**Kick-off: 5-inch FPV quadcopter for filming**

Pilots who film for small production jobs want a first-person-view quadcopter that carries an action camera and survives rough landings. Many of them break an arm and lose the day. We will build 2,000 a year and sell in the middle of the market. Spare arms must be cheap.

**Performance**
- Each of the four rotors gives 14 N at full throttle from a six-cell pack, 22.2 V nominal.
- Payload is a 150 g action camera and a 210 g pack.
- Dry mass is at most 500 g, without pack and action camera.
- The motor diagonal is at most 260 mm.
- Most flying is near hover, with full-throttle climbs of 5 s.

**Picture**
- With the flight camera level, no propeller may enter a horizontal view of 130 degrees.
- The pilot sets the camera's tilt by hand, from level to at least 30 degrees up.
- The airframe should not dull the radio and video links.

**Use and repair**
- It flies in dry weather and lands on grass and gravel. The electronics need protection from the side.
- A broken arm is changed in the field with hand tools, without opening the upper body or unsoldering.

**It must accept**
- a pack of about 75 x 38 x 40 mm with an XT60 plug, held by two 20 mm straps
- an action camera on the standard three-finger buckle with an M5 bolt
- a digital flight camera 20 mm wide, with M2 side screws
- a video transmitter 33.5 mm square and 13 mm high, with M2 threads on a 25.5 mm square
- boards on the 30.5 mm M3 square, motors on the 16 mm M3 circle and 5-inch propellers on M5 shafts, so that spares interchange

**Making**

We have a mixed light-engineering shop with machining, sheet cutting, printing, moulding and board assembly. Suppliers offer castings, forgings, stampings, extrusions, magnets, standard parts and finishes.

**Design reasoning**

## What the flights ask

I aim at 450 g dry. With the action camera and pack, take-off mass is 450 + 150 + 210 = 810 g, or 7.9 N. Four rotors at 14 N give 56 N, seven times the weight, and a hover takes 2 N a rotor. At full thrust the craft pulls 7 g, so the action camera loads its mount with 0.15 x 56 / 0.81 = 10 N. The arms carry the main structural load: 14 N at their tips.

## Keeping the blades out of the picture

A square X is the simplest layout. At a 231 mm diagonal its motors stand 82 mm from the centre lines. With the lens at the nose of this body, the front blades come in 59 degrees off its axis. That leaves a clear view of 118 degrees, which fails.

I therefore spread the front motors and set them back. They sit 100 mm from the centre line, and the rear ones 86 mm. The blades now come in at about 74 degrees, for a clear view of 149. The diagonal stays at 231 mm. The tightest propeller gap is between front and rear on one side: 137.7 mm between shafts less 130 mm of propeller leaves 7.7 mm.

## Arms that break one at a time

A single plate with four arms has fewer pieces, but one crash scraps the frame. I use four separate arms, 5 mm thick, between two 2.5 mm plates. A cross-shaped key fills the middle. Each arm has one screw of its own, and its inner end is a fork round a board-stack screw. Both faces of an arm are alike, so one arm turned over serves the other side.

Plates, arms and key are phenolic laminate, drilled and routed. Routing needs no tool for each outline. All six are flat profiles with through holes; the top plate adds countersinks, and the arms a 0.5 mm edge chamfer. Carbon laminate is the rival and far stiffer. Phenolic is cheaper as a spare, does not short a solder pad and does not screen the antennas.

The rear arm is the worst case, with 102 mm from arm screw to motor. The moment is 14 x 102 = 1,430 N mm. Across the screw hole the section is about 8.8 x 5 mm, which gives about 39 MPa. Phenolic laminate breaks at about 100 MPa in bending, so a single full-thrust pull is covered. Fatigue at the hole's edge isn't shown: arms must be cycled at 14 N, and the root widened if they crack. Stiffness is poor. With a modulus of 7 GPa and a 12 x 5 mm section, the tip rises about 6 mm at full thrust. At 4 mm thick it would rise about 11 mm, so I keep 5.

## A closed box for the boards

Aluminium standoffs hold a 2 mm top plate 24 mm above the deck. The speed controller lies lowest, with the flight controller above it on the same screws and silicone grommets. The stack's lock nuts end 4.5 mm under the top plate. The transmitter sits behind on 6.5 mm risers, with the same 4.5 mm above it for leads.

Polycarbonate side panels with 1.4 mm walls hang on the standoffs by moulded sleeves. Bent sheet would need brackets and more screws. The top plate presses two of each panel's three sleeves onto soft eyes, so no screw serves a panel alone. The panels leave gaps for both straps, and openings beside the transmitter. A sill of EPDM rubber, cut from 2.5 mm sheet, stands on the deck under each panel and lies low where the motor leads cross it.

## The nose

The camera hangs between two milled 7075 cheeks. They stand at least 1.2 mm ahead of the lens barrel. Each is screwed to the bottom plate and to the top plate, and a standoff joins them, so the cage closes the front of the frame.

Silicone dampers sit in windows in the cheeks. One screw a side is the pivot, and a second runs in an arc of 35 degrees. The screws clamp steel sleeves, so tilting does not undo them, and the squeezed silicone holds the angle.

The action camera's buckle is moulded in glass-filled nylon with a hood over the flight camera. Metal spacers take the clamp load of its four screws.

## Motor and propeller

Moving 14 N of thrust through a 130 mm disc takes at least 290 W. At an assumed 55% efficiency that is about 530 W, or 0.17 N m at 30,000 rpm. An 1,860 rpm/V winding gives 0.0051 N m/A, so 40 A yields 0.20 N m. Direct drive is enough, and a gearbox would only add mass. The motor is rated for 0.1 N m, so full throttle is for bursts.

The stator is bought wound. We turn and mill the base and cap from 7075. The shaft is 42CrMo4, and the flux ring is mild steel because it carries the magnets' field. Two 4 x 9 x 4 mm bearings guide the shaft. Thrust pulls the rotor upward, and a washer and M2 end screw pass it to the lower bearing: 14 N over 2.1 mm² of thread section is 7 MPa.

The propellers are moulded polycarbonate, two of each hand. Their tips stay 1.1 mm thick so that the mould fills, which costs some efficiency.

## Soft parts

Feet, tail mount and electronics tray are moulded TPU. The feet lift the arms 10 mm, and the lowest screw heads clear the ground by about 5 mm. The tail holds the plug and two splayed antennas. The tray clips the battery leads, capacitor, receiver and USB port without a screw for each. Printing avoids the moulds, but at 2,000 sets a year it ties up machines for parts that mould quickly.

## 160 A in a small body

Four motors at 40 A draw 160 A. Two MOSFETs of 1.8 milliohm conduct in each bridge, so they lose 40² x 0.0036 = 5.8 W a motor, or 23 W in all before switching loss. The board can bear that only in bursts. Two 0.3 milliohm shunts lose 1.9 W each.

Battery leads are 12 AWG. Three phase leads run along each arm in an extruded PVC cover. A 1,000 uF, 35 V capacitor lies across the supply. A short USB lead ends behind the transmitter, because the panels close off the stack.

## Building and repairing

The two lower plates, key and stack screws go together first, with the sills glued to the deck, then the arms slide in. Complete motors follow with their feet and wire covers. Next come the tray, speed controller and tail, and their leads are soldered while the board lies open. The flight controller, transmitter and camera cage follow. Panels, top plate and buckle close the body, and the propellers go on last.

To change an arm, the pilot removes four motor screws and the arm screw, slackens one stack screw and peels off the wire cover. All the screws are reached from below, and the motor stays on its leads.

## Check against the brief

- **Thrust:** 14 N a rotor is supported by the torque sum; to be tested on a thrust stand.
- **Payload:** met in thrust, at seven times take-off weight, but nose-heavy. The action camera sits about 66 mm ahead of the rotors' centre. With both straps fully over it, the pack's middle can go only about 7 mm behind that centre, so the front motors work harder. Camera and pack alone shift the balance about 10 mm forward. The airframe's share has to be worked out, and the buckle or strap gaps moved back if the front motors lack reserve. Balance is to be tested.
- **Dry mass:** 450 g by estimate against 500 g; to be weighed.
- **Diagonal:** met, 231 mm against 260.
- **Propellers out of view:** met, about 149 degrees against 130. The cheek edges stand close beside the lens and may show at the sides. A wide action-camera lens may also see blades. Both need a picture test.
- **Tilt:** met, 0 to 35 degrees against 30.
- **5 s climbs:** to be tested. The plug is rated for 60 A, and the speed controller for 20 A a motor; a climb draws 160 A and 40 A. If either overheats within 5 s, full throttle must be capped lower. Steady full throttle would overheat the board. The flight controller is therefore set to ease the throttle back after 5 s, until the board has cooled, to a level that a heat test has to set. Long climbs become slower.
- **Radio links:** to be tested.
- **Side protection:** missed at the transmitter bay. The panels cover the flight controller. The 4.5 mm gap under them, where the motor leads enter, would leave the underside of the speed controller open to grass, so the sills close it to a slit of 2.5 mm for the 1.7 mm leads. A hole of about 3 x 4.5 mm stays open ahead of each sill, at the panel's front corner, and needs a lip on the panel to close it. The transmitter bay is partly open for air and access, and needs a grille before the panels' moulds are released. The transmitter's two ports take 20 mm of its 33.5 mm side, so a fixed grille would block them. How the grille opens by hand, and how much air it passes, has still to be worked out; the model doesn't have it. Both units get less air behind such guards, so their heat must be tested.
- **Rough landings:** to be tested; phenolic arms are brittle, and need a tougher laminate if drops break them.
- **Arm change:** met, with fresh tape for the wire cover.
- **Interfaces:** met as drawn: 30.5 mm board and 16 mm motor patterns, M5 shafts, a 25.5 mm M2 square under the 33.5 mm transmitter, a 20 mm camera on M2 screws, 115 mm of roof for the 75 mm pack, strap gaps of at least 22 mm, an XT60 plug, and 3.2 mm buckle slots with a 5.2 mm bolt hole.
- **Volume and price:** not costed, spare arms included; quotes are needed before release. The number of moulds is the main risk at 2,000 a year.

The weakest point is arm stiffness. With about 45 g at its tip, a rear arm rings near 35 Hz, low enough to trouble the flight control. If tuning cannot deal with it, the same outlines must be cut in carbon laminate, at a higher price. The motor rail has no fuse, so the speed controller is set to shut off a jammed motor by itself, before a propeller caught in grass burns its winding. Otherwise only disarming, loss of the radio signal or pulling the plug cuts the motors off. Rotor balancing to G6.3 still needs equipment or a supplier.

design.py (build123d, millimetres) builds the pieces and their assembly, and ends with product, the parts list, where each made piece names the folder of its shop programs. Its other words: bodies: what moves as one, the first standing still; joins: how the copies of a body hold; joints: a tree, each at 0 in the pose drawn; holds_by: the pair that keeps a setting, or hand, or load; stops: copies that meet at the end of a range; cables: drawn only; order: each copy with the way it comes from, and how far; show: about six seconds of the product at work; yearly: how many are made in a year; spec: the ratings, loads, sizes and flows of such a product; drives: what moves each axis; tools: tool points with their payload; balances: it walks, flies, swims or balances. Part 1 of 2:

FILE: design.py
"""5-inch armoured FPV quadcopter, deadcat layout. +x is the craft's left, the nose points to -y."""
from functools import cache
from math import atan2, cos, degrees, hypot, radians, sin, tan

from build123d import *


FOOT_H, ARM_T, PLATE_T, TOP_T, BAY_H = 10, 5, 2.5, 2, 24
BOTTOM_Z = FOOT_H - PLATE_T
ARM_TOP = FOOT_H + ARM_T
DECK_Z = ARM_TOP + PLATE_T
TOP_Z = DECK_Z + BAY_H
ROOF_Z = TOP_Z + TOP_T
FRONT_MOTOR, REAR_MOTOR = (100, -31), (86, 106)
ARM_SCREW = (28.5, 21.5)
STACK = 30.5  # standard 30.5 x 30.5 M3 board pattern
FRONT_POST, MID_POST, REAR_POST = (13.2, -24.5), (16, 36), (10, 88)
NOSE_SCREW, TAB_SCREW = (FRONT_POST[0], -64.3), (FRONT_POST[0], -32.9)  # each cheek is screwed to the bottom and the top plate
M3_CLEAR, M2_CLEAR, PRESS_NUT_HOLE = 3.2, 2.2, 4.2
SINK_D, SUNK_CONE_D, SUNK_HEAD_D = 5.8, 6.3, 5.5  # ISO 14581 M3 head; its countersink takes under two thirds of the plate
EDGE_BREAK = 0.5
POST_D, POST_THREAD = 5, 7.5
TOP_FRONT, TOP_REAR, DECK_REAR, CHIN = -36.4, 94, 97, -67.7
KEY_HALF, KEY_CORE, KEY_REACH, KEY_PLAY = 2, 7, 12, 0.2

# Outlines are (x, y, corner radius); a symmetric one lists its left half.
ARM_PAD = [(-16, 5, 12), (-8, 9.2, 4), (8.5, 9.2, 5), (18.5, 4.8, 2.5)]
ARM_WINDOW = [(10.5, 3, 1.6), (15.6, 1.9, 1.6)]
ARM_ROOT_HALF = 6
MOTOR_PCD, SHAFT_RELIEF = 16, 6.5  # standard 16 x 16 M3 motor cross
BOTTOM_PLATE = [(16.5, CHIN, 2), (16.5, -61, 3), (15, -57, 6), (15, -33, 8), (17.5, -25.5, 4), (23, -24.5, 4), (31, -27.5, 4), (34.5, -20, 4),
                (24, -9, 8), (24, 9, 8), (34.5, 20, 4), (31, 27.5, 4), (18, 23, 6)]
MIDDLE_PLATE = [(17, -21.5, 4), (31, -28, 4), (34.8, -20, 4), (24.5, -9, 8), (24.5, 9, 8), (34.8, 20, 4), (31, 28, 4), (22.5, 30.5, 9),
                (20, 39, 3), (15.5, 43, 3), (15.5, 49, 3), (13, 52, 3), (13, 66, 3), (15.5, 69, 3), (15.5, 75, 3), (14.5, 78, 3), (14.5, 86, 4), (13.5, DECK_REAR, 3)]
TOP_PLATE = [(16.8, TOP_FRONT, 3), (16.8, -21, 3), (10, -14, 3), (13.5, -7, 4), (13.5, 28.5, 2), (20.8, 32.3, 3.5), (20.8, 39.7, 3.5), (10.5, 45, 3),
             (10.5, 78, 3), (15.2, 84, 3), (14.6, TOP_REAR, 4)]
PAD = [(6, -14, 1), (12, -6, 1), (12, 33, 1), (8, 40, 1), (4.8, 73, 1)]
PAD_T, PAD_PITCH, PAD_DIMPLE, PAD_DIMPLE_H = 1.8, 3.2, 1.8, 0.5
PAD_SLOT_Y, PAD_SLOT_L, PAD_SLOT_W = 60, 17, 3.6

# Motor, heights from the underside of its base
BELL_D, RING_BORE, RING_Z, RING_TOP = 27.9, 25.2, 5.5, 16
BASE_D, BASE_T, BASE_LEG, BASE_NOOK = 21, 3, 5.2, 6.5
TUBE_D, TUBE_TOP, TUBE_BORE, COLLAR_D = 11, 15, 7.8, 12.4
BEARING_D, BEARING_BORE, BEARING_W, LOW_BEARING_Z = 9, 4, 4, 2  # 684ZZ
BEARING_SEAT = BEARING_D - 0.01
HIGH_BEARING_Z = TUBE_TOP - BEARING_W
STATOR_D, STATOR_Z, STATOR_H, TEETH, END_TURN = 22, 7, 7, 12, 1.8
AIR_GAP, MAGNETS, MAGNET_Z, MAGNET_H, MAGNET_W, GLUE_LINE = 0.2, 14, 6.9, 7.5, 4.5, 0.03
COMB_SLOT, COMB_FLOOR = MAGNET_W + 0.1, MAGNET_Z + MAGNET_H  # the cap's spigot is a comb that sets the magnets' pitch and height
CAP_Z, CAP_UNDER, CAP_RIM, CAP_TOP, CAP_BORE, CAP_SEAT_D = 13, 16.4, 18.2, 19, 23.4, 12.6
SPOKES, WINDOW_IN, WINDOW_OUT, SPOKE_W, WINDOW_R, NOTCH_W, NOTCH_Z = 9, 6.6, 11.8, 2, 1.3, 5, 17.2
SHAFT_TOP, JOURNAL_D, SHOULDER_D, FLANGE_D, FLANGE_T, SEAT_D, END_THREAD = 33, 4, 5.4, 7, 1, 5.03, 5.6
KNURL_W, KNURL_PITCH = 1.5, 0.5  # DIN 82 straight knurl on the cap's seat, next to the flange: it holds the shaft against the lock nut, and the plain rest centres the cap
PROP_THREAD_Z, RELIEF_D, RELIEF_W, RELIEF_R = 23, 3.9, 1.6, 0.5  # M5 propeller thread

# Propeller, 5.1 x 4 inch. Stations: radius, chord, blade angle, thickness, offset toward the leading edge, height
PROP_D, HUB_D, HUB_H, HUB_BORE, BLADES, TIP_R = 130, 12.5, 7, 5.05, 3, 4
AEROFOIL, TRAILING_EDGE = [(0, 0), (0.02, 0.5), (0.1, 0.86), (0.3, 1), (0.6, 0.9), (0.85, 0.62), (1, 0)], 0.3  # share of the chord, share of the thickness
BLADE_ROOT = [(4.2, 8, 18, 3.6, 0.4, 4.2), (13, 9.4, 24, 2.6, 1.1, 5), (22, 13.4, 23.5, 1.5, 1.9, 5.6)]
BLADE_SPAN = [BLADE_ROOT[-1], (44, 10.8, 19, 1.15, 1.3, 6.3), (66, 6.2, 16, 1.1, 0, 6.4)]  # the tips are as thin as the melt fills
CAMBER = 0.035
GATE_R, GATE_WELL_D, GATE_WELL_H = 4.4, 2.6, 0.6  # one well under the hub sinks the gate's vestige, and two more keep the balance
PROP_NUT_H, PROP_NUT_FLANGE = 5.8, 11.5

# Feet and wire covers
SPACER_D, SPACER_H, SPACER_GRIP = 4.5, 2, 0.2  # spacers take the screws' load off the feet and the camera mount
SOLE_T, FOOT_HEEL, HEAD_POCKET = SPACER_H, -9.5, 6.2
FOOT_EYE_Z, FOOT_EYE_D, FOOT_SLIT_Z, FOOT_SLIT = 5, 4, 6.2, (3.4, 1.3)
MOUND = [(8, 5.2, 12.5, 8.2), (5.5, 5, 9.6, 6.7), (3, 4.6, 6.6, 4.9), (1, 4.3, 3.9, 3.1), (0, 4.2, 1.6, 1.3)]  # height, centre, half length, half width
FRONT_COVER_GAP, FRONT_COVER_L, REAR_COVER_GAP, REAR_COVER_L = 22, 41, 27, 65
COVER = [(3.5, 0, 0), (3.5, 1, 0), (2.6, 1.6, 0), (2.6, 2.4, 0), (4, 3.2, 0), (4, 6, 0), (3, 7, 0)]
WIRE_D, WIRE_PITCH, WIRE_Z, DUCT_W, DUCT_H = 1.7, 1.8, 4.7, 6, 2.3

# Camera cage, outlines as (y, z, corner radius)
CHEEK_IN, CHEEK_OUT, RAIL_IN, RAIL_TOP, CHEEK_CHAMFER = 12, 16, 10.4, 19, 0.7
CHEEK_BACK, CHEEK_BROW, TOE_Z = (-38.6, 43), (-71.3, 42), 8.2
TAB_FRONT, TAB_END, TAB_Z = -35.6, -30.2, 35.3  # the tab under the top plate
CHEEK_NOSE = [(*CHEEK_BROW, 1.5), (-77.3, 19, 2), (-73.3, TOE_Z, 1)]
CHEEK_HEEL = [(-54, FOOT_H, 2), (-38.5, 20, 2)]
CHEEK_TAB = [(-36.5, TAB_Z, 1.6), (TAB_END, TAB_Z, 1), (TAB_END, TOP_Z, 1), (-37.1, TOP_Z, 1.6)]
CHEEK = [(*CHEEK_BACK, 1), *CHEEK_NOSE, (-69.9, TOE_Z, 1), (-68.6, FOOT_H, 1.6), *CHEEK_HEEL, *CHEEK_TAB]
CHEEK_VENT = [(-60.5, 13.6, 1.6), (-55, 13.6, 1.6), (-41.9, 22, 1.6), (-39.6, 32, 1.6), (-44.3, 32, 1.6), (-45.6, 26.3, 1.6), (-55.6, 18.4, 1.6), (-60.5, 18.4, 1.6)]
DAMPER = [(-68, 22.5, 2.5), (-65.5, 39, 2.5), (-51, 39, 2.5), (-51, 29.5, 2.5), (-59.5, 22.5, 2.5)]
DAMPER_LIP, DAMPER_FACE, DAMPER_FLOOR, DAMPER_SQUEEZE, BARREL_ROOM = 1.2, 15.5, 13.5, 0.2, 5.2
CROSS_BAR, CROSS_POCKET, CROSS_POCKET_H = (-39.4, 37.6), 6, 1.5
NOSE_THREAD = 6.3
CAMERA_W, LENS_D, GLASS_D, LENS_Y, LENS_Z, CAMERA_FRONT, CAMERA_BACK = 20, 23, 12, -70.7, 29, -65.5, -49.5
CAMERA_SLEEVE_D = 3  # the screws clamp the sleeves, which turn and slide in the dampers
PIVOT, GUIDE_R, GUIDE_ANGLE, TILT = (-62.5, 26.8), 9, 70, 35
GUIDE = (PIVOT[0] + GUIDE_R * cos(radians(GUIDE_ANGLE)), PIVOT[1] + GUIDE_R * sin(radians(GUIDE_ANGLE)))

# Action camera mount: standard three-finger buckle, 3.2 slots at 6.4 pitch, M5 bolt
LUG = [(-20.5, ROOF_Z, 0), (-20.8, 52.5, 2), (-25.5, 57.8, 2), (-32.5, 57.8, 2), (-36.4, 54, 2), (-37.5, ROOF_Z, 0)]
LUG_W, LUG_HOLE, LUG_HOLE_D, LUG_SLOT, LUG_PITCH, LUG_SWING = 18.6, (-29, 52.6), 5.2, 3.2, 6.4, 7.7
NUT_FLATS, NUT_H, NUT_SEAT_X, NUT_GRIP, MOUNT_GRIP = 8, 2.5, 6.8, 0.1, 0.04  # pocket for the buckle's ISO 4035 M5 nut; it and the spacers are pressed in
MOUNT_FLANGE = [(TOP_PLATE[0][0], -37.2, 2.5), (TOP_PLATE[0][0], -20.7, 3)]  # four screws pass through it and the top plate into the front standoffs and the cheeks
HOOD_FRONT, HOOD_BACK, HOOD_END, HOOD_TOP_W, HOOD_W, HOOD_WALL = (-55.5, 45), (-37, 49), TOP_FRONT - 0.2, 18, 26.4, 1.8
HOOD_PANEL, HOOD_PANEL_DEPTH = (14, 15), 0.4

# Side panel: each facet is a plane through three points
PANEL_WALL, PANEL_X, SHOULDER_Z, PANEL_EDGE_Z, PANEL_TOP, SLEEVE_D, SLEEVE_BORE, DRAFT = 1.4, 24.5, 37.8, 22, 43, 7.8, 5.4, 1
CORNER, HIP, NOSE_CORNER, HAUNCH, RUMP = (PANEL_X, -22.5, SHOULDER_Z), (PANEL_X, 34, SHOULDER_Z), (20, -28.8, SHOULDER_Z), (21, 78, 35), (17.3, TOP_REAR, 35)
PANEL_SIDES = [[CORNER, HIP, (PANEL_X + 0.4, 0, PANEL_EDGE_Z)], [CORNER, NOSE_CORNER, (PANEL_X + 0.4, -25.5, PANEL_EDGE_Z)], [NOSE_CORNER, (10, *NOSE_CORNER[1:]), (20, -30, 15)],
               [HIP, HAUNCH, (PANEL_X + 0.4, 34, PANEL_EDGE_Z)], [HAUNCH, RUMP, (21.3, 78, PANEL_EDGE_Z)]]
PANEL_LEDGE = [[CORNER, HIP, (17, 0, 40.2)], [(0, 0, TOP_Z - 0.1), (1, 0, TOP_Z - 0.1), (0, 1, TOP_Z - 0.1)], [(0, 42, PANEL_TOP), (1, 42, PANEL_TOP), (0, 43, 20)]]
PANEL_HUMP = [[(23.6, 45, 36), HAUNCH, (17, 45, PANEL_TOP)], [HAUNCH, RUMP, (13.8, 78, PANEL_TOP)],
              [(18, 27, 39.4), (10, 27, 39.4), (18, 30, PANEL_TOP)], [(0, 0, PANEL_TOP), (1, 0, PANEL_TOP), (0, 1, PANEL_TOP)]]
PANEL_FILLET = PANEL_WALL / 2  # inside corners and the sleeves' roots
PANEL_SKIRT = [(-40, 15), (-28, 15), (-26.5, PANEL_EDGE_Z), (25, PANEL_EDGE_Z), (33, 24.5), (47, 32), (120, 32)]
SILL = [(-23.5, 0), (27, 0), (27, 2), (8, 2), (6.5, 4.2), (-6.5, 4.2), (-8, 2), (-23.5, 2)]  # y and height: it fills the gap under the panel, and lies low under the motor leads
SILL_T, SILL_X = 2.5, 21.9
STRAP_Y, STRAP_W, STRAP_X = 60, 22, 13.1  # the rear one of two gaps for 20 mm battery straps
PANEL_RIM = [(-20, -40), (8.8, -40), (8.8, -20), (12, -15), (18, -14), (18, 27), (12.4, 29), (12.4, 42), (10.7, 45),
             *[(x, STRAP_Y + way * STRAP_W / 2) for x, way in ((10.7, -1), (STRAP_X, -1), (STRAP_X, 1), (10.7, 1))], (10.7, 80), (6.5, 86), (6.5, TOP_REAR), (30, TOP_REAR), (30, 120), (-20, 120)]
BEAD_FRONT, BEAD_W, BEAD_H = 18, 3, 0.5
GILL_Y, GILL_PITCH, GILLS, GILL = 51.5, 7.5, 3, [(15, 0.7), (19.3, 1.7)]
FRONT_SLEEVE_Z, TRAY_EYE_TOP, TAIL_EYE_TOP, PINCH = 31, 26, 33.5, 0.2  # the top plate presses the sleeves into the soft eyes

# Tail mount
TAIL_PART_Z, TAIL_BOTTOM, TAIL_APEX, TAIL_SLOPE = 23.3, 14, 119, 40
TAIL_FACETS = [[(14.4, 97, TAIL_PART_Z), (11.2, TAIL_APEX, TAIL_PART_Z), (14.2, 97, 33)], [(14.4, 97, TAIL_PART_Z), (11.2, TAIL_APEX, TAIL_PART_Z), (14.2, 97, TAIL_BOTTOM)],
               [(14.2, 97, 31), (11.4, 117, 26), (10.6, 101, 41)], [(0, TAIL_APEX, TAIL_PART_Z), (1, TAIL_APEX, TAIL_PART_Z), (0, 114.5, TAIL_BOTTOM)],
               [(0, 105.4, 39.5), (1, 105.4, 39.5), (0, 97, 42.5)]]
TAIL_DOOR, TAIL_DOOR_TOP, SHUT_OFF = [(7.9, 93), (7.9, 94.5), (7, 95.3)], 27.6, 3.5  # the leads' doorway; its edges lean where the mould's halves shut
TAIL_ROOM = [(94, 5), (94, TAIL_DOOR_TOP), (95.4, TAIL_DOOR_TOP), (95.5, 29.4), (106.3, 38.5), (107, 26.9), (107.3, 5)]
LIP_W, LIP_TOP, LIP_ARCH = 21, 44.3, 36
ANTENNA_ROOT, ANTENNA_SPREAD, ANTENNA_L, FERRULE_D, FERRULE_H = (6.45, 116.3, 26.5), 10, 78.5, 4.6, 6
ANTENNA_GRIP, SHANK_D, ANTENNA_BORE, ANTENNA_BORE_L = 12, 4, 3.7, 15  # the bore passes the lead's U.FL plug
XT60_UP, XT60_DEPTH, XT60_W, XT60_H, XT60_L, XT60_PITCH = 15.7, 14, 15.6, 8.1, 15.5, 7.2  # XT60 plug
DIPOLE, DIPOLE_L, DIPOLE_D = (104.3, 16.3), 51, 1.6

# Electronics
ESC_W, ESC_FRONT, ESC_REAR, FC_W, BOARD_T, BOARD_HOLE = 42, -21, 26, 39, 1.6, 4
PRESS_NUT_H, GROMMET_H, GROMMET_LOW, GROMMET_D = 1.5, 7, 2, 5.6
ESC_Z = DECK_Z + PRESS_NUT_H + GROMMET_LOW
FC_Z = ESC_Z + GROMMET_H
PHASE_X, PHASE_Y, BATTERY_PAD, BATTERY_HOLE, CAP_PAD, CAP_PITCH = 19.2, (2.05, 6.15, 10.25), (4.4, 21.9), 3.2, (10.8, 23.6), 2.4
ESC_SOCKET, FC_SOCKET, VIDEO_SOCKET, RADIO_SOCKET = (0, -18.3), (0, -16.8), (4.6, 16.8), (-5.6, 16.8)
SOCKET_L, SOCKET_H, PLUG_OUT = 4.25, 2.9, 1.8  # JST SH, 1 mm pitch
VTX_Y, VTX_W, VTX_H, VTX_HOLES, RISER_H = 59, 33.5, 13, 25.5, 6.5  # standard 25.5 x 25.5 M2 pattern
VTX_Z = DECK_Z + RISER_H
VTX_AERIALS, UFL_D, UFL_H = ((1, 4), (1, 8.5)), 2, 1.5  # U.FL sockets in its rear face
CAPACITOR, CAPACITOR_D, CAPACITOR_L = (-1, 34, 32.4), 12.5, 20
USB_SOCKET, USB_SHELL, USB_BODY, USB_NOSE, USB_Z = (13, -2), (3.2, 8.9), (6, 5, 11), 1.5, 25  # upright USB-C receptacle, reached from the left
RECEIVER, RECEIVER_X, RECEIVER_AERIAL = (11, 3, 11), -8, (3, 8)

# Tray: it keeps the battery leads off the deck and the transmitter, and holds the small units
TRAY = [(9, 26.4, 1), (9, 33.5, 1), (15, 33.5, 1), (15, 49, 2), (12.5, 52, 2), (12.5, 66, 2), (15, 69, 2), (15, 75, 2), (14.5, 83.8, 1)]
TRAY_T, RIB_T, RIB_TOP, BOSS_D, RISER_D, LIP_X, LIP_H, TRAY_GRIP = 1, 1.6, 22, 6.6, 4, (15, 18.2), 1.5, 0.2
SADDLE_X, SADDLE, TOWER_AT, TOWER, TOWER_TOP = 7.8, (1.8, 15.2), (10.4, 80), (8.4, 7.6), 29.5
BATTERY_LEAD_D = 4.5  # 12 AWG
BATTERY_LEAD_Z = DECK_Z + TRAY_T + BATTERY_LEAD_D / 2


def outline(points, plane=Plane.XY):
    """A polygon whose corners (x, y, radius) are rounded."""
    with BuildSketch(plane) as sketch:
        corners = [p[:2] for p in points]
        area = sum(a[0] * b[1] - a[1] * b[0] for a, b in zip(corners, corners[1:] + corners[:1]))
        Polygon(*(corners if area > 0 else corners[::-1]), align=None)
        for radius in sorted({p[2] for p in points if len(p) > 2} - {0}):
            fillet([v for v in sketch.vertices() if any(p[2:] == (radius,) and hypot(v.X - p[0], v.Y - p[1]) < 1e-4 for p in points)], radius)
    return sketch.sketch


def both_sides(half):
    return half + [(-x, *rest) for x, *rest in half[::-1]]


def both_edges(half):
    return half + [(u, -v, *rest) for u, v, *rest in half[::-1]]


def pair(x, y):
    return [(x, y), (-x, y)]


def four(x, y, about=0):
    return pair(x, about - y) + pair(x, about + y)


def faceted(facets, centre, inset=0, size=(90, 170, 76)):
    """The convex body round centre that the facets bound, each moved in by inset."""
    with BuildPart() as body:
        with Locations(centre):
            Box(*size)
        for a, b, c in ([Vector(p) for p in facet] for facet in facets):
            normal = (b - a).cross(c - a).normalized()
            normal = normal if normal.dot(a - Vector(centre)) > 0 else -normal
            split(bisect_by=Plane(a - normal * inset, z_dir=normal), keep=Keep.BOTTOM)
    return body.part


def arm_elbow(motor):
    return ARM_SCREW[0], ARM_SCREW[1] * (1 if motor[1] > 0 else -1)


def arm_place(motor, z=0, side=1):
    """The motor's place, with x pointing out along its arm."""
    x, y = arm_elbow(motor)
    return Location((side * motor[0], motor[1], z), (0, 0, degrees(atan2(motor[1] - y, side * (motor[0] - x)))))


def on_arm(motor, u, v, z=0, side=1):
    return tuple((arm_place(motor, z, side) * Pos(u, v)).position)


MOTOR_HOLES = [(MOTOR_PCD / 2 * cos(radians(a)), MOTOR_PCD / 2 * sin(radians(a))) for a in range(45, 360, 90)]
STACK_HOLES, ARM_HOLES, VTX_SCREWS = four(STACK / 2, STACK / 2), four(*ARM_SCREW), four(VTX_HOLES / 2, VTX_HOLES / 2, VTX_Y)
DECK_POSTS, MOUNT_HOLES, KEY_HOLE = pair(*MID_POST) + pair(*REAR_POST), pair(*FRONT_POST) + pair(*TAB_SCREW), (0, 0)
NUT_HOLES = [*STACK_HOLES, *ARM_HOLES, KEY_HOLE]


def stack_screw_at(motor):
    return STACK / 2, STACK / 2 * (1 if motor[1] > 0 else -1)


def arm_way_out(motor, side=1):
    """With its own screw out, an arm slides this way off the slackened stack screw."""
    (x0, y0), (x1, y1) = stack_screw_at(motor), arm_elbow(motor)
    return Vector(side * (x1 - x0), y1 - y0).normalized()


def arm_sketch(motor):
    way, length = (1 if motor[1] > 0 else -1), hypot(*(m - e for m, e in zip(motor, arm_elbow(motor))))
    flank, core = KEY_HALF + KEY_PLAY, KEY_CORE + 2 * KEY_PLAY
    root = [(11, 20.4, 6), (flank, 13.6, 1), (flank, core, 0), (core, flank, 2), (13, flank, 3), (21, 10.5, 8)]
    blade = [(-length + 2, -way * ARM_ROOT_HALF, 10), *[(u, -way * v, r) for u, v, r in both_edges(ARM_PAD)], (-length - 1, way * ARM_ROOT_HALF, 10)]
    with BuildSketch() as sketch:
        add(outline([(x, way * y, r) for x, y, r in root] + [(*on_arm(motor, u, v)[:2], r) for u, v, r in blade]))
        with BuildSketch(mode=Mode.SUBTRACT):  # fork for the stack screw
            SlotCenterPoint(Vector(stack_screw_at(motor)) - arm_way_out(motor) * STACK / 2, stack_screw_at(motor), M3_CLEAR)
        fillet([v for v in sketch.vertices() if v.X < flank + 0.5 and abs(v.Y) < 11.5], 0.8)
        add(outline([(*on_arm(motor, u, v)[:2], r) for u, v, r in both_edges(ARM_WINDOW)]), mode=Mode.SUBTRACT)
        with Locations(motor):
            Circle(SHAFT_RELIEF / 2, mode=Mode.SUBTRACT)
    return sketch.sketch


def arm_holes(motor):
    return [arm_elbow(motor)] + [on_arm(motor, u, v)[:2] for u, v in MOTOR_HOLES]


def arm(motor):
    """Both faces are alike, so a left arm turned over is the right one."""
    with BuildPart() as part:
        extrude(arm_sketch(motor), ARM_T)
        chamfer([e for k in (0, -1) for e in part.faces().sort_by(Axis.Z)[k].outer_wire().edges()], EDGE_BREAK)
        with Locations(*arm_holes(motor)):
            Hole(M3_CLEAR / 2)
    return part.part


def make_front_arm():
    return arm(FRONT_MOTOR)


def make_rear_arm():
    return arm(REAR_MOTOR)


def key_sketch():
    finger = [(KEY_CORE, -KEY_HALF, 1.6), (KEY_REACH, -KEY_HALF, 1), (KEY_REACH, KEY_HALF, 1), (KEY_CORE, KEY_HALF, 1.6)]
    return outline([(x * c - y * s, x * s + y * c, r) for c, s in ((1, 0), (0, 1), (-1, 0), (0, -1)) for x, y, r in finger])


def make_arm_key():
    with BuildPart() as part:
        extrude(key_sketch(), ARM_T)
        Hole(M3_CLEAR / 2)
    return part.part


def bottom_sketch():
    with BuildSketch() as sketch:
        add(outline(both_sides(BOTTOM_PLATE)))
        with Locations(*pair(17, 0)):
            SlotOverall(12, 5, rotation=90, mode=Mode.SUBTRACT)
    return sketch.sketch


BOTTOM_HOLES = NUT_HOLES + pair(*FRONT_POST) + pair(*NOSE_SCREW)


def make_bottom_plate():
    with BuildPart() as part:
        extrude(bottom_sketch(), PLATE_T)
        with Locations(*BOTTOM_HOLES):
            Hole(M3_CLEAR / 2)
    return part.part


def middle_sketch():
    with BuildSketch() as sketch:
        add(outline(both_sides(MIDDLE_PLATE)))
        with Locations(*pair(17, 0)):
            SlotOverall(12, 5, rotation=90, mode=Mode.SUBTRACT)  # air for the speed controller
    return sketch.sketch


def make_middle_plate():
    with BuildPart() as part:
        extrude(middle_sketch(), PLATE_T)
        for holes, d in ((NUT_HOLES, PRESS_NUT_HOLE), (DECK_POSTS, M3_CLEAR), (VTX_SCREWS, M2_CLEAR)):
            with Locations(*holes):
                Hole(d / 2)
    return part.part


def make_lead_sill():
    with BuildPart() as part:
        extrude(outline(SILL, Plane.YZ), SILL_T)
    return part.part


def top_sketch():
    with BuildSketch() as sketch:
        add(outline(both_sides(TOP_PLATE)))
        with Locations((0, PAD_SLOT_Y)):
            SlotOverall(PAD_SLOT_L, PAD_SLOT_W, rotation=90, mode=Mode.SUBTRACT)
    return sketch.sketch


def make_top_plate():
    with BuildPart() as part:
        extrude(top_sketch(), TOP_T)
        with Locations(*[(x, y, TOP_T) for x, y in DECK_POSTS]):
            CounterSinkHole(M3_CLEAR / 2, SINK_D / 2, counter_sink_angle=90)
        with Locations(*MOUNT_HOLES):
            Hole(M3_CLEAR / 2)
    return part.part


def standoff(length):
    with BuildPart() as part:
        Cylinder(POST_D / 2, length, align=(Align.CENTER, Align.CENTER, Align.MIN))
        chamfer(part.edges().filter_by(GeomType.CIRCLE), 0.2)
        for end in (Plane.XY.offset(length), Plane.XY.rotated((180, 0, 0))):
            with BuildSketch(end):
                Circle(1.5)  # M3
            extrude(amount=-POST_THREAD, mode=Mode.SUBTRACT)
            with BuildSketch(end):
                Circle(1.25)
            extrude(amount=-POST_THREAD - 1.5, mode=Mode.SUBTRACT)
    return part.part


def make_standoff():
    return standoff(BAY_H)


def make_long_standoff():
    return standoff(TOP_Z - FOOT_H)


def pad_dimples():
    inner = outline(both_sides(PAD)).face().outer_wire().offset_2d(-1.6)
    spots = [(PAD_PITCH * (i + j % 2 / 2), PAD[0][1] + 2 + PAD_PITCH * j * 0.85) for i in range(-4, 4) for j in range(23)]
    return [p for p in spots if Face(inner).is_inside((*p, 0))]


def make_battery_pad():
    with BuildPart() as part:
        extrude(outline(both_sides(PAD)), PAD_T)
        with BuildSketch():
            with Locations((0, PAD_SLOT_Y)):
                SlotOverall(PAD_SLOT_L, PAD_SLOT_W, rotation=90)
        extrude(amount=PAD_T, mode=Mode.SUBTRACT)
        with BuildSketch(Plane.XY.offset(PAD_T)):
            with Locations(*pad_dimples()):
                Circle(PAD_DIMPLE / 2)
        extrude(amount=-PAD_DIMPLE_H, mode=Mode.SUBTRACT)
    return part.part


def turned(profile):
    """A body of revolution about z from (diameter, z) points, which may have a corner radius."""
    with BuildPart() as part:
        revolve(outline([(d / 2, *rest) for d, *rest in profile], Plane.XZ), Axis.Z)
    return part.part


def base_sketch():
    with BuildSketch() as sketch:
        for angle in (45, -45):
            Rectangle(BASE_D + 6, BASE_LEG, rotation=angle)
        fillet(sketch.vertices().sort_by_distance((0, 0, 0))[:4], BASE_NOOK)
    return sketch.sketch


def make_motor_base():
    with BuildPart() as part:
        add(turned([(BEARING_SEAT + 0.6, 0), (BASE_D, 0), (BASE_D, BASE_T), (COLLAR_D, BASE_T), (COLLAR_D, STATOR_Z), (TUBE_D, STATOR_Z), (TUBE_D, TUBE_TOP - 0.3),
                    (TUBE_D - 0.6, TUBE_TOP), (BEARING_SEAT + 0.4, TUBE_TOP), (BEARING_SEAT, TUBE_TOP - 0.2), (BEARING_SEAT, HIGH_BEARING_Z), (TUBE_BORE, HIGH_BEARING_Z),
                    (TUBE_BORE, LOW_BEARING_Z + BEARING_W), (BEARING_SEAT, LOW_BEARING_Z + BEARING_W), (BEARING_SEAT, 0.3)]))
        with BuildSketch():
            Circle(BASE_D)
            add(base_sketch(), mode=Mode.SUBTRACT)
        extrude(amount=BASE_T, mode=Mode.SUBTRACT)
        with BuildSketch():
            with Locations(*MOTOR_HOLES):
                Circle(1.5)  # M3
        extrude(amount=BASE_T, mode=Mode.SUBTRACT)
    return part.part


def make_stator():
    with BuildPart() as part:
        with BuildSketch():
            Circle(STATOR_D / 2)
            Circle(STATOR_D / 2 - 0.7, mode=Mode.SUBTRACT)
            with PolarLocations(STATOR_D / 2, TEETH, 180 / TEETH):
                Rectangle(3, 1.3, mode=Mode.SUBTRACT)
            with PolarLocations(8.5, TEETH):
                Rectangle(4.4, 1.6)
            Circle(6.8)
            Circle(TUBE_D / 2 + GLUE_LINE, mode=Mode.SUBTRACT)
        extrude(amount=STATOR_H)
    return part.part


def make_winding():
    with BuildPart() as coil:
        for r, width in ((6.9, 3.4), (10, 4.7)):
            with BuildSketch(Plane.YZ.offset(r)):
                with Locations((0, STATOR_H / 2)):
                    RectangleRounded(width, STATOR_H + 2 * END_TURN, 1.4)
        loft()
        with Locations((8.5, 0, STATOR_H / 2)):
            Box(5, 1.6, STATOR_H, mode=Mode.SUBTRACT)
    with BuildPart() as part:
        with PolarLocations(0, TEETH):
            add(coil.part)
        add(turned([(13, -1.5), (15, -1.5), (15, -0.6), (13, -0.6)]))
    return part.part


def make_flux_ring():
    return turned([(RING_BORE, RING_Z), (BELL_D - 0.6, RING_Z), (BELL_D, RING_Z + 0.3), (BELL_D, RING_TOP), (RING_BORE + 0.4, RING_TOP), (RING_BORE, RING_TOP - 0.2)])


def make_magnet():
    inner, outer = STATOR_D / 2 + AIR_GAP, RING_BORE / 2 - GLUE_LINE
    with BuildPart() as part:
        with BuildSketch():
            Circle(outer)
            Circle(inner, mode=Mode.SUBTRACT)
            Rectangle(RING_BORE, MAGNET_W, align=(Align.MIN, Align.CENTER), mode=Mode.INTERSECT)
        extrude(amount=MAGNET_H)
    return part.part


def bell_window():
    half, points = radians(180 / SPOKES), []
    for r in (WINDOW_IN, WINDOW_OUT - 0.3):
        points.append((r, r * tan(half) - SPOKE_W / 2 / cos(half), WINDOW_R))
    return outline(both_edges(points))


SPIGOT_D = RING_BORE + 0.03


def make_bell_cap():
    with BuildPart() as part:
        add(turned([(CAP_BORE, CAP_Z), (SPIGOT_D - 0.6, CAP_Z), (SPIGOT_D, CAP_Z + 0.3), (SPIGOT_D, RING_TOP), (BELL_D, RING_TOP), (BELL_D, CAP_RIM - 0.8), (BELL_D - 1.6, CAP_RIM),
                    (CAP_SEAT_D, CAP_TOP), (5, CAP_TOP), (5, CAP_UNDER + 0.2), (5.4, CAP_UNDER), (CAP_BORE, CAP_UNDER)]))
        with BuildSketch(Plane.XY.offset(CAP_UNDER)):
            with PolarLocations(0, SPOKES):
                add(bell_window())
        extrude(amount=CAP_TOP, mode=Mode.SUBTRACT)
        with BuildSketch(Plane.XY.offset(NOTCH_Z)):
            with PolarLocations(WINDOW_OUT + 1.5, SPOKES):
                Rectangle(5, NOTCH_W)
        extrude(amount=CAP_TOP, mode=Mode.SUBTRACT)
        with BuildSketch(Plane.XY.offset(CAP_Z)):
            with PolarLocations(CAP_BORE / 2, MAGNETS):
                Rectangle(3, COMB_SLOT)
        extrude(amount=COMB_FLOOR - CAP_Z, mode=Mode.SUBTRACT)
    return part.part


SHAFT_END = LOW_BEARING_Z - 0.15  # the end screw seats on the shaft, and leaves the bearings this much float


def make_motor_shaft():
    flange = CAP_UNDER - FLANGE_T
    return turned([(2, SHAFT_END), (JOURNAL_D - 0.6, SHAFT_END), (JOURNAL_D, SHAFT_END + 0.3), (JOURNAL_D, TUBE_TOP), (SHOULDER_D, TUBE_TOP), (SHOULDER_D, flange), (FLANGE_D, flange),
                   (FLANGE_D, CAP_UNDER), (SEAT_D, CAP_UNDER), (SEAT_D, CAP_TOP), (5, CAP_TOP + 0.3), (5, PROP_THREAD_Z - RELIEF_W), (RELIEF_D, PROP_THREAD_Z - RELIEF_W, RELIEF_R),
                   (RELIEF_D, PROP_THREAD_Z, RELIEF_R), (5, PROP_THREAD_Z), (5, SHAFT_TOP - 0.6), (3.8, SHAFT_TOP), (0, SHAFT_TOP), (0, SHAFT_END + END_THREAD + 1.2), (1.6, SHAFT_END + END_THREAD + 1.2),
                   (1.6, SHAFT_END + END_THREAD), (2, SHAFT_END + END_THREAD)])


def blade_line(station, hand, along, lift=0):
    """A point of a blade section: along runs from the leading edge (0) to the trailing edge (1); lift is taken from the camber line."""
    r, chord, angle, _, ahead, z = station
    s, arch = chord * (0.5 - along), 4 * CAMBER * chord * along * (1 - along)
    return r, hand * (ahead + s * cos(radians(angle))), z + s * sin(radians(angle)) + arch + lift


def blade_section(station, hand):
    upper, lower = ([blade_line(station, hand, t, way * (TRAILING_EDGE * t ** 4 + station[3] * full) / 2) for t, full in AEROFOIL] for way in (1, -1))
    with BuildLine() as section:
        Spline(*upper[::-1], *lower[1:])
        Line(lower[-1], upper[-1])
    return Face(section.wire())


def blade(hand):
    with BuildPart() as part:
        for stations in (BLADE_ROOT, BLADE_SPAN):
            loft([blade_section(station, hand) for station in stations])
        with BuildSketch():
            with Locations((PROP_D / 2 - TIP_R, hand * 0.2)):
                Rectangle(10, 20, align=(Align.MIN, Align.CENTER))
                Circle(TIP_R, mode=Mode.SUBTRACT)
            with Locations((PROP_D / 2 - TIP_R + 1.2, 0)):
                Rectangle(10, 30, align=(Align.MAX, Align.CENTER), mode=Mode.SUBTRACT)
        extrude(amount=12, mode=Mode.SUBTRACT)
    return part.part


def propeller(hand):
    """hand: 1 turns anticlockwise from above, -1 clockwise."""
    waist = HUB_D - HUB_H * tan(radians(DRAFT))
    with BuildPart() as part:
        add(turned([(HUB_BORE, 0), (waist, 0), (HUB_D, HUB_H / 2), (waist, HUB_H), (HUB_BORE + 0.15, HUB_H)]))
        with PolarLocations(0, BLADES):
            add(blade(hand))
        with BuildSketch():
            with PolarLocations(GATE_R, BLADES, 180):
                Circle(GATE_WELL_D / 2)
        extrude(amount=GATE_WELL_H, taper=5 * DRAFT, mode=Mode.SUBTRACT)
    return part.part


def make_propeller_ccw():
    return propeller(1)


def make_propeller_cw():
    return propeller(-1)


def foot_windows():
    """A round eye and two slits pass across the mound."""
    middle = MOTOR_HOLES[0][0]
    with BuildSketch(Plane.XZ) as sketch:
        with Locations((middle, FOOT_EYE_Z)):
            Circle(FOOT_EYE_D / 2)
        with Locations((0, FOOT_SLIT_Z), (2 * middle, FOOT_SLIT_Z)):
            SlotOverall(*FOOT_SLIT)
    with BuildPart() as part:
        for way in (1, -1):
            extrude(sketch.sketch, way * 12, taper=-DRAFT)
    return part.part


def make_foot():
    sole = [(FOOT_HEEL, ARM_PAD[2][1], 3), *ARM_PAD[2:]]
    with BuildPart() as part:
        extrude(outline(both_edges(sole), Plane.XY.offset(FOOT_H)), -SOLE_T)
        for z, u, length, width in MOUND:
            with BuildSketch(Plane.XY.offset(z)):
                with Locations((u, 0)):
                    Ellipse(length, width)
        loft()
        with BuildSketch(Plane.XY.offset(FOOT_H - SOLE_T)):
            with Locations(*MOTOR_HOLES):
                Circle(HEAD_POCKET / 2)
        extrude(amount=-FOOT_H, taper=-DRAFT, mode=Mode.SUBTRACT)
        with Locations(*MOTOR_HOLES):
            Hole((SPACER_D - SPACER_GRIP) / 2, FOOT_H + 1)
        add(foot_windows(), mode=Mode.SUBTRACT)
    return part.part


def cover_section(plane=Plane.XY):
    with BuildSketch(plane) as sketch:
        add(outline(both_sides(COVER)))
        with Locations((0, WIRE_Z)):
            SlotOverall(DUCT_W, DUCT_H, mode=Mode.SUBTRACT)
    return sketch.sketch


def wire_cover(length):
    with BuildPart() as part:
        extrude(cover_section(Plane.YZ), -length)
    return part.part


def make_front_wire_cover():
    return wire_cover(FRONT_COVER_L)


def make_rear_wire_cover():
    return wire_cover(REAR_COVER_L)


def cheek_sketch(plane=Plane.XY):
    with BuildSketch(plane) as sketch:
        add(outline(CHEEK))
        for window in (DAMPER, CHEEK_VENT):
            add(outline(window), mode=Mode.SUBTRACT)
    return sketch.sketch


@cache
def make_left_cheek():
    with BuildPart() as part:
        extrude(cheek_sketch(Plane.YZ.offset(RAIL_IN)), CHEEK_OUT - RAIL_IN)
        chamfer(part.faces().sort_by(Axis.X)[-1].outer_wire().edges(), CHEEK_CHAMFER)
        with Locations((RAIL_IN, TAB_FRONT, RAIL_TOP)):
            Box(CHEEK_IN - RAIL_IN, 100, 40, align=(Align.MIN, Align.MAX, Align.MIN), mode=Mode.SUBTRACT)
        with BuildSketch(Plane.XY.offset(TOP_Z)):
            with Locations(TAB_SCREW):
                Circle(1.5)  # M3
        extrude(amount=TAB_Z - TOP_Z, mode=Mode.SUBTRACT)
        with Locations(Plane.YZ.offset(CHEEK_OUT)):
            with Locations(CROSS_BAR):
                CounterBoreHole(M3_CLEAR / 2, CROSS_POCKET / 2, CROSS_POCKET_H)
        for d, depth in ((3, NOSE_THREAD), (2.5, NOSE_THREAD + 1)):
            with BuildSketch(Plane.XY.offset(FOOT_H)):
                with Locations(NOSE_SCREW):
                    Circle(d / 2)
            extrude(amount=depth, mode=Mode.SUBTRACT)
    return part.part


def other_hand(left):
    with BuildPart() as part:
        add(left)
        mirror(about=Plane.YZ, mode=Mode.REPLACE)
    return part.part


def make_right_cheek():
    return other_hand(make_left_cheek())


def tilt_slots(width, x):
    with BuildSketch(Plane.YZ.offset(x)) as sketch:
        with BuildLine():
            path = CenterArc(PIVOT, GUIDE_R, GUIDE_ANGLE, -TILT)
        SlotArc(path, width)
        with Locations(PIVOT):
            Circle(width / 2)
    return sketch.sketch


@cache
def make_left_damper():
    inner = CAMERA_W / 2 - DAMPER_SQUEEZE
    with BuildPart() as part:
        extrude(outline(DAMPER, Plane.YZ.offset(CHEEK_IN)), DAMPER_FACE - CHEEK_IN)
        with BuildSketch(Plane.YZ.offset(inner)):
            add(outline(DAMPER))
            offset(amount=DAMPER_LIP)
            with Locations(*[Location(PIVOT, 180 - tilt) * Pos(BARREL_ROOM, 0) for tilt in (0, TILT)]):  # the lens barrel swings here
                Rectangle(20, 40, align=(Align.MIN, Align.CENTER), mode=Mode.SUBTRACT)
        extrude(amount=CHEEK_IN - inner)
        extrude(tilt_slots(CAMERA_SLEEVE_D + 0.1, inner), DAMPER_FACE, mode=Mode.SUBTRACT)
        extrude(tilt_slots(4.4, DAMPER_FLOOR), DAMPER_FACE, mode=Mode.SUBTRACT)
    return part.part


def make_right_damper():
    return other_hand(make_left_damper())


def make_camera():
    with BuildPart() as part:
        with BuildSketch(Plane.XZ.offset(-CAMERA_BACK)):
            with Locations((0, LENS_Z)):
                RectangleRounded(CAMERA_W, CAMERA_W, 2)
        extrude(amount=CAMERA_BACK - CAMERA_FRONT)
        barrel = CAMERA_FRONT - LENS_Y
        with Locations(Plane((0, CAMERA_FRONT, LENS_Z), z_dir=(0, -1, 0))):
            add(turned([(0, 0), (18, 0), (18, 2.6), (LENS_D, 3), (LENS_D, barrel - 1), (LENS_D - 2, barrel), (18.6, barrel), (18, barrel - 0.6), (15.6, barrel - 0.6),
                        (GLASS_D, barrel - 1.4), (GLASS_D, barrel - 2), (0, barrel - 2)]))
        for side in (1, -1):
            with BuildSketch(Plane.YZ.offset(side * CAMERA_W / 2)):
                with Locations(PIVOT, GUIDE):
                    Circle(1)  # M2
            extrude(amount=-side * 3.5, mode=Mode.SUBTRACT)
    return part.part


def make_lens():
    with BuildPart() as part:
        with BuildSketch(Plane.XZ):
            with BuildLine():
                Polyline((0, 1.9), (0, 0), (GLASS_D / 2, 0), (GLASS_D / 2, 0.6))
                RadiusArc((GLASS_D / 2, 0.6), (0, 1.9), -14.5)
            make_face()
        revolve(axis=Axis.Z)
    return part.part


def cheek_top(y):
    return CHEEK_BACK[1] + (y - CHEEK_BACK[0]) * (CHEEK_BACK[1] - CHEEK_BROW[1]) / (CHEEK_BACK[0] - CHEEK_BROW[0])


def hood(inset=0):
    """The hood's outside, open below, or, inset, the room in it."""
    (y0, z0), (y1, z1) = HOOD_FRONT, HOOD_BACK
    flanks = [[(s * HOOD_W / 2, y0, cheek_top(y0) + 0.8), (s * HOOD_W / 2, HOOD_END, cheek_top(HOOD_END) + 0.8), (s * HOOD_TOP_W / 2, y1, z1)] for s in (1, -1)]
    rims = [[(s * HOOD_W / 2, y0, 42), (s * HOOD_W / 2, HOOD_END, 42), (s * (HOOD_W / 2 - 0.2), y0, 48)] for s in (1, -1)]
    ends = [[(0, y0, z0), (1, y0, z0), (0, y1, z1)], [(0, y0, z0), (1, y0, z0), (0, y0 - 0.5, 40)], [(0, HOOD_END, 42), (1, HOOD_END, 42), (0, HOOD_END - 0.2, 50)]]
    return faceted(flanks + rims + ends, (0, -44, 43), inset, (40, 40, 16))


def mount_flange():
    return outline(both_sides(MOUNT_FLANGE), Plane.XY.offset(ROOF_Z))


def bolt_way(side, reach):
    """The buckle's cross hole from the middle outward; the left finger has the nut's pocket."""
    with BuildPart() as part:
        with BuildSketch(Plane.YZ):
            with Locations(LUG_HOLE):
                Circle(LUG_HOLE_D / 2)
        extrude(amount=side * reach)
        if side > 0:
            with BuildSketch(Plane.YZ.offset(NUT_SEAT_X)):
                with Locations(LUG_HOLE):
                    RegularPolygon((NUT_FLATS - NUT_GRIP) / 2, 6, major_radius=False)
            extrude(amount=reach - NUT_SEAT_X)
    return part.part


def make_camera_mount():
    (y0, z0), (y1, z1) = HOOD_FRONT, HOOD_BACK
    with BuildPart() as part:
        add(hood())
        split(bisect_by=Plane((0, *CHEEK_BACK), z_dir=(0, CHEEK_BROW[1] - CHEEK_BACK[1], CHEEK_BACK[0] - CHEEK_BROW[0])))
        with BuildSketch(Plane((0, (y0 + y1) / 2, (z0 + z1) / 2), x_dir=(1, 0, 0), z_dir=(0, z0 - z1, y1 - y0))):
            RectangleRounded(*HOOD_PANEL, 1)
        extrude(amount=-HOOD_PANEL_DEPTH, taper=30, mode=Mode.SUBTRACT)
        with BuildPart():
            extrude(outline(LUG, Plane.YZ), LUG_W, both=True)
            with BuildSketch(Plane.XY.offset(ROOF_Z)):
                Rectangle(LUG_W + 0.3, 120)
            extrude(amount=20, taper=DRAFT, mode=Mode.INTERSECT)
        extrude(mount_flange(), SPACER_H, taper=DRAFT)
        add(hood(HOOD_WALL), mode=Mode.SUBTRACT)
        with BuildPart(mode=Mode.SUBTRACT):
            for x in (LUG_PITCH / 2, -LUG_PITCH / 2):
                with BuildSketch(Plane.XY.offset(ROOF_Z)):
                    with Locations((x, LUG_HOLE[0])):
                        Rectangle(LUG_SLOT - 0.1, 30)
                extrude(amount=16, taper=-DRAFT / 2)
            with BuildSketch(Plane.YZ):
                with Locations(LUG_HOLE):
                    Circle(LUG_SWING)
                    with Locations((0, 2)):
                        Trapezoid(2 * LUG_SWING + 4, 8, 80, rotation=180)
            extrude(amount=LUG_W, both=True, mode=Mode.INTERSECT)
        add([bolt_way(side, LUG_W) for side in (1, -1)], mode=Mode.SUBTRACT)
        with Locations(*MOUNT_HOLES):
            Hole((SPACER_D - MOUNT_GRIP) / 2, 60)
    return part.part


def panel_bodies(inset=0, hump=PANEL_HUMP):
    """The ledge and the hump, which together are the panel's outside, or, inset, the room in it."""
    return [faceted(PANEL_SIDES + PANEL_LEDGE + hump[:1], (8, 35, 24), inset, (40, 150, 44)), faceted(PANEL_SIDES + hump, (8, 50, 28), inset, (40, 120, 52))]


def panel_bead():
    """A raised band along the edge of the transmitter's opening."""
    edge = [(BEAD_FRONT, PANEL_EDGE_Z), *PANEL_SKIRT[4:]]
    with BuildPart() as part:
        extrude(outline([(y, z - 2) for y, z in edge] + [(y, z + BEAD_W) for y, z in edge[:0:-1]] + [(BEAD_FRONT + 1, PANEL_EDGE_Z + BEAD_W)], Plane.YZ), 40)
        add(faceted(PANEL_SIDES, (8, 50, 24), -BEAD_H, (40, 120, 44)), mode=Mode.INTERSECT)
    return part.part


PANEL_SLEEVES = [(FRONT_POST, FRONT_SLEEVE_Z), (MID_POST, TRAY_EYE_TOP - PINCH), (REAR_POST, TAIL_EYE_TOP - PINCH)]


def panel_sleeves(top=TOP_Z):
    with BuildPart() as part:
        for at, z in PANEL_SLEEVES:
            with BuildSketch(Plane.XY.offset(z)):
                with Locations(at):
                    Circle(SLEEVE_D / 2)
            extrude(amount=top - z, taper=-DRAFT / 2)
    return part.part


def panel_room():
    """The hollow under the walls, rounded in its corners and at the sleeves' roots."""
    with BuildPart() as rounded:
        for body in panel_bodies(PANEL_WALL + PANEL_FILLET):
            add(offset(body, PANEL_FILLET, mode=Mode.PRIVATE))
    with BuildPart() as part:
        add(panel_bodies(PANEL_WALL - 0.02, PANEL_HUMP[:-1]))  # the roots run out just inside the walls
        add(panel_sleeves(TOP_Z + BAY_H), mode=Mode.SUBTRACT)
        roots = [edge for face in part.faces().filter_by(GeomType.CONE) for edge in face.edges() if edge.geom_type != GeomType.LINE and edge.bounding_box().max.Z > SHOULDER_Z]
        fillet(roots, PANEL_FILLET)
        add(rounded.part, mode=Mode.INTERSECT)
    return part.part


def panel_form():
    """The outside, lowered where the top plate lies on it."""
    with BuildPart() as part:
        add(panel_bodies())
        add(panel_bead())
        with BuildSketch(Plane.XY.offset(TOP_Z)):
            add(outline(both_sides(TOP_PLATE)))
            offset(amount=0.3)
        extrude(amount=TOP_T, mode=Mode.SUBTRACT)
    return part.part


def panel_bores():
    with BuildPart() as part:
        for at, z in PANEL_SLEEVES:
            with BuildSketch(Plane.XY.offset(z)):
                with Locations(at):
                    Circle(SLEEVE_BORE / 2)
            extrude(amount=ROOF_Z - z, taper=-DRAFT / 2)
    return part.part


def under_skirt():
    with BuildPart() as part:
        extrude(outline(PANEL_SKIRT + [(PANEL_SKIRT[-1][0], -5), (PANEL_SKIRT[0][0], -5)], Plane.YZ), 70, both=True)
    return part.part


@cache
def make_left_panel():
    with BuildPart() as part:
        add(panel_form())
        add(panel_room(), mode=Mode.SUBTRACT)
        add(under_skirt(), mode=Mode.SUBTRACT)
        with BuildSketch(Plane.XY.offset(ROOF_Z)):
            add(outline(PANEL_RIM))
            with Locations(*[(0, GILL_Y + k * GILL_PITCH) for k in range(GILLS)]):
                add(outline(both_edges(GILL)))
        extrude(amount=-ROOF_Z, taper=-DRAFT * 0.6, mode=Mode.SUBTRACT)
        add(panel_sleeves())
        add(panel_bores(), mode=Mode.SUBTRACT)
    return part.part


def make_right_panel():
    return other_hand(make_left_panel())


TAIL_WAY = Vector(0, cos(radians(TAIL_SLOPE)), sin(radians(TAIL_SLOPE)))
TAIL_FACE = Plane((0, TAIL_APEX, TAIL_PART_Z), x_dir=(-1, 0, 0), z_dir=TAIL_WAY)
XT60_PLANE = Plane(TAIL_FACE.from_local_coords((0, XT60_UP, -XT60_DEPTH)), x_dir=(-1, 0, 0), z_dir=TAIL_WAY)


def antenna_plane(side):
    way = TAIL_WAY * cos(radians(ANTENNA_SPREAD)) + Vector(side * sin(radians(ANTENNA_SPREAD)), 0, 0)
    return Plane((side * ANTENNA_ROOT[0], *ANTENNA_ROOT[1:]), z_dir=way)


def xt60_section(inset=0):
    w, h = XT60_W / 2 - inset, XT60_H / 2 - inset
    return outline([(-w, -h), (w - 2.5, -h), (w, -h + 2.5), (w, h - 2.5), (w - 2.5, h), (-w, h)])


def tail_gap(profile, low, high):
    """Room of the plug's width through the tail, drafted from low toward high."""
    with BuildPart() as part:
        extrude(outline(profile, Plane.YZ), XT60_W, both=True)
        with BuildSketch(Plane.XY.offset(low)):
            Rectangle(XT60_W - 0.2, 300)
        extrude(amount=high - low, taper=-DRAFT * 0.55, mode=Mode.INTERSECT)
    return part.part


def tail_room():
    """The plug lies under this room's sloping ceiling, and butts against its front wall."""
    with BuildPart() as part:
        add(tail_gap(TAIL_ROOM, TAIL_ROOM[4][1] + 0.1, 0))
        extrude(outline(both_sides(TAIL_DOOR), Plane.XY.offset(TAIL_DOOR_TOP)), TAIL_ROOM[0][1] - TAIL_DOOR_TOP, taper=-SHUT_OFF)
    return part.part

def plug_window():
    """The plug's mouth lies on this window's sloping sill."""
    sill = [tuple(XT60_PLANE.from_local_coords((0, -XT60_H / 2, along)))[1:] for along in (7, 24)]
    return tail_gap([*sill, (sill[1][0], 45), (TAIL_ROOM[4][0], 45), TAIL_ROOM[4]], 27, 46)


def antenna_socket(side):
    with BuildPart() as part:
        with Locations(antenna_plane(side)):
            add(turned([(0, -ANTENNA_BORE_L), (ANTENNA_BORE, -ANTENNA_BORE_L), (ANTENNA_BORE, 3), (0, 3)]))
    return part.part


def drafted(sketch_points, low, high, parting):
    """An upright wall that narrows both ways from the parting."""
    with BuildPart() as part:
        for z in (low, high):
            extrude(outline(sketch_points, Plane.XY.offset(parting)), z - parting, taper=DRAFT / 2 + 0.1)
    return part.part


def eye(at, low, high, parting):
    narrow = [SLEEVE_D - 2 * abs(z - parting) * tan(radians(DRAFT / 2 + 0.1)) for z in (low, high)]
    with BuildPart() as part:
        with Locations(at):
            add(turned([(0, low), (narrow[0], low), (SLEEVE_D, parting), (narrow[1], high), (0, high)]))
    return part.part


def post_bores(places, low, high):
    with BuildPart() as part:
        with BuildSketch(Plane.XY.offset(low)):
            with Locations(*places):
                Circle(POST_D / 2)
        extrude(amount=high - low, taper=-DRAFT / 2)
    return part.part


def tail_moulding():
    front = TOP_REAR + 0.3
    ends = [[tuple(TAIL_FACE.from_local_coords(p)) for p in ((0, 0), (1, 0), (0, 1))], [(0, 0, TAIL_BOTTOM), (1, 0, TAIL_BOTTOM), (0, 1, TAIL_BOTTOM)],
            [(0, front, TAIL_PART_Z), (1, front, TAIL_PART_Z), (0, front + 0.4, LIP_TOP)], [(0, front, TAIL_PART_Z), (1, front, TAIL_PART_Z), (0, front + 0.2, TAIL_BOTTOM)]]
    with BuildPart() as part:
        add(faceted(TAIL_FACETS + [[(-x, y, z) for x, y, z in f] for f in TAIL_FACETS[:3]] + ends, (0, 104, 26)))
        with BuildPart():  # arched lip behind the top plate
            with BuildSketch(Plane.XY.offset(38)):
                with Locations((0, front + 2.2)):
                    RectangleRounded(LIP_W, 3.6, 1)
            extrude(amount=LIP_TOP - 37, taper=3 * DRAFT)
            with Locations((0, front, LIP_TOP - LIP_ARCH)):
                Cylinder(LIP_ARCH, 20, rotation=(90, 0, 0), mode=Mode.INTERSECT)
        for side in (1, -1):
            add(eye((side * REAR_POST[0], REAR_POST[1]), DECK_Z, TAIL_EYE_TOP, TAIL_PART_Z))
            add(drafted([(side * 10, REAR_POST[1]), (side * 13.6, REAR_POST[1]), (side * 14.3, front + 2), (side * 10, front + 2)], DECK_Z, TAIL_EYE_TOP - 2, TAIL_PART_Z))
        extrude(outline([(80, 0), (80, DECK_Z), (DECK_REAR + 0.2, DECK_Z), (DECK_REAR + 0.8, 0)], Plane.YZ), 20, both=True, mode=Mode.SUBTRACT)
        with BuildSketch(Plane.YZ):
            with Locations(DIPOLE):  # snaps over the receiver's antenna
                Circle(DIPOLE_D / 2)
                Polygon((-0.45, 0), (-0.45, -1), (-1.2, -2.6), (1.2, -2.6), (0.45, -1), (0.45, 0), align=None)
        extrude(amount=20, both=True, mode=Mode.SUBTRACT)
        add([tail_room(), plug_window(), post_bores(pair(*REAR_POST), DECK_Z, TAIL_EYE_TOP)], mode=Mode.SUBTRACT)
    return part.part


def make_tail_mount():
    with BuildPart() as part:
        add(tail_moulding())
        add([antenna_socket(1), antenna_socket(-1)], mode=Mode.SUBTRACT)
    return part.part


def upright(places, size, start, end):
    """Drafted posts of the tray, or, drawn downward, its pockets. size: a diameter, or length and width."""
    with BuildPart() as post:
        for z in (start, end):
            less = abs(z - start) * tan(radians(1.2 * DRAFT))
            with BuildSketch(Plane.XY.offset(z)):
                if isinstance(size, tuple):
                    RectangleRounded(size[0] - less, size[1] - less, 0.5)
                else:
                    Circle((size - less) / 2)
        loft(ruled=True)
    with BuildPart() as part:
        with Locations(*places):
            add(post.part)
    return part.part


def make_electronics_tray():
    (_, capacitor_y, capacitor_z), (tower_x, tower_y), floor = CAPACITOR, TOWER_AT, DECK_Z + TRAY_T
    with BuildPart() as part:
        extrude(outline(both_sides(TRAY), Plane.XY.offset(DECK_Z)), TRAY_T)
        # clips for the battery leads
        add(upright([(0, VTX_Y + way * VTX_HOLES / 2) for way in (1, -1)], (VTX_HOLES, RIB_T), DECK_Z, RIB_TOP))
        with Locations(*[(x, VTX_Y, BATTERY_LEAD_Z + 0.1) for x in (XT60_PITCH / 2, -XT60_PITCH / 2)]):
            Cylinder(BATTERY_LEAD_D / 2, VTX_W, rotation=(90, 0, 0), mode=Mode.SUBTRACT)
        # bosses round the risers, and lips that centre the transmitter
        add(upright(VTX_SCREWS, BOSS_D, DECK_Z, VTX_Z - 0.2))
        add(upright(four(sum(LIP_X) / 2, VTX_HOLES / 2, VTX_Y), (LIP_X[1] - LIP_X[0], 3), DECK_Z, VTX_Z + LIP_H))
        with Locations((0, VTX_Y, VTX_Z - 0.2)):
            Box(VTX_W + 0.3, VTX_W, VTX_H, align=(Align.CENTER, Align.CENTER, Align.MIN), mode=Mode.SUBTRACT)
        add(upright(VTX_SCREWS, RISER_D - TRAY_GRIP / 2, VTX_Z, DECK_Z), mode=Mode.SUBTRACT)
        # saddles for the capacitor
        add(upright(pair(SADDLE_X, capacitor_y), SADDLE, DECK_Z, capacitor_z + 2))
        with Locations(CAPACITOR):
            Cylinder((CAPACITOR_D - TRAY_GRIP) / 2, CAPACITOR_L + 2, rotation=(0, 90, 0), mode=Mode.SUBTRACT)
        # the left tower is a pocket for the USB port, the right one a pair of jaws for the receiver
        add(upright(pair(*TOWER_AT), TOWER, DECK_Z, TOWER_TOP))
        add([upright([TOWER_AT], (USB_BODY[0], USB_BODY[1] - TRAY_GRIP / 2), TOWER_TOP, USB_Z - USB_BODY[2] / 2),
             upright([(tower_x + TOWER[0] / 2, tower_y)], (TOWER[0], USB_SHELL[0] + 0.3), TOWER_TOP, USB_Z - USB_SHELL[1] / 2 - 0.2),
             upright([(-tower_x, tower_y)], (USB_BODY[0], RECEIVER[1] - 0.6), TOWER_TOP, floor),
             upright([(RECEIVER_X, tower_y)], (RECEIVER[0], RECEIVER[1] - TRAY_GRIP), TOWER_TOP, VTX_Z)], mode=Mode.SUBTRACT)
        add(upright(pair(*MID_POST), SLEEVE_D, DECK_Z, TRAY_EYE_TOP))
        add(post_bores(pair(*MID_POST), DECK_Z, TRAY_EYE_TOP), mode=Mode.SUBTRACT)
    return part.part


def board(width, front, rear):
    with BuildPart() as part:
        extrude(outline(both_sides([(width / 2, front, 3), (width / 2, rear, 3)])), BOARD_T)
        with Locations(*STACK_HOLES):
            Hole(BOARD_HOLE / 2)
    return part.part


def make_speed_controller():
    with BuildPart() as part:
        add(board(ESC_W, ESC_FRONT, ESC_REAR))
        with Locations(*pair(*BATTERY_PAD)):
            Hole(BATTERY_HOLE / 2)
    return part.part


def make_flight_controller():
    return board(FC_W, -FC_W / 2, FC_W / 2)


# Bought parts
def tube(outer, bore, length):
    return turned([(bore, 0), (outer, 0), (outer, length), (bore, length)])


def spacer(outer, bore, length):
    """Its ends are chamfered, to be pressed in."""
    return turned([(bore, 0), (outer - 0.4, 0), (outer, 0.2), (outer, length - 0.2), (outer - 0.4, length), (bore, length)])
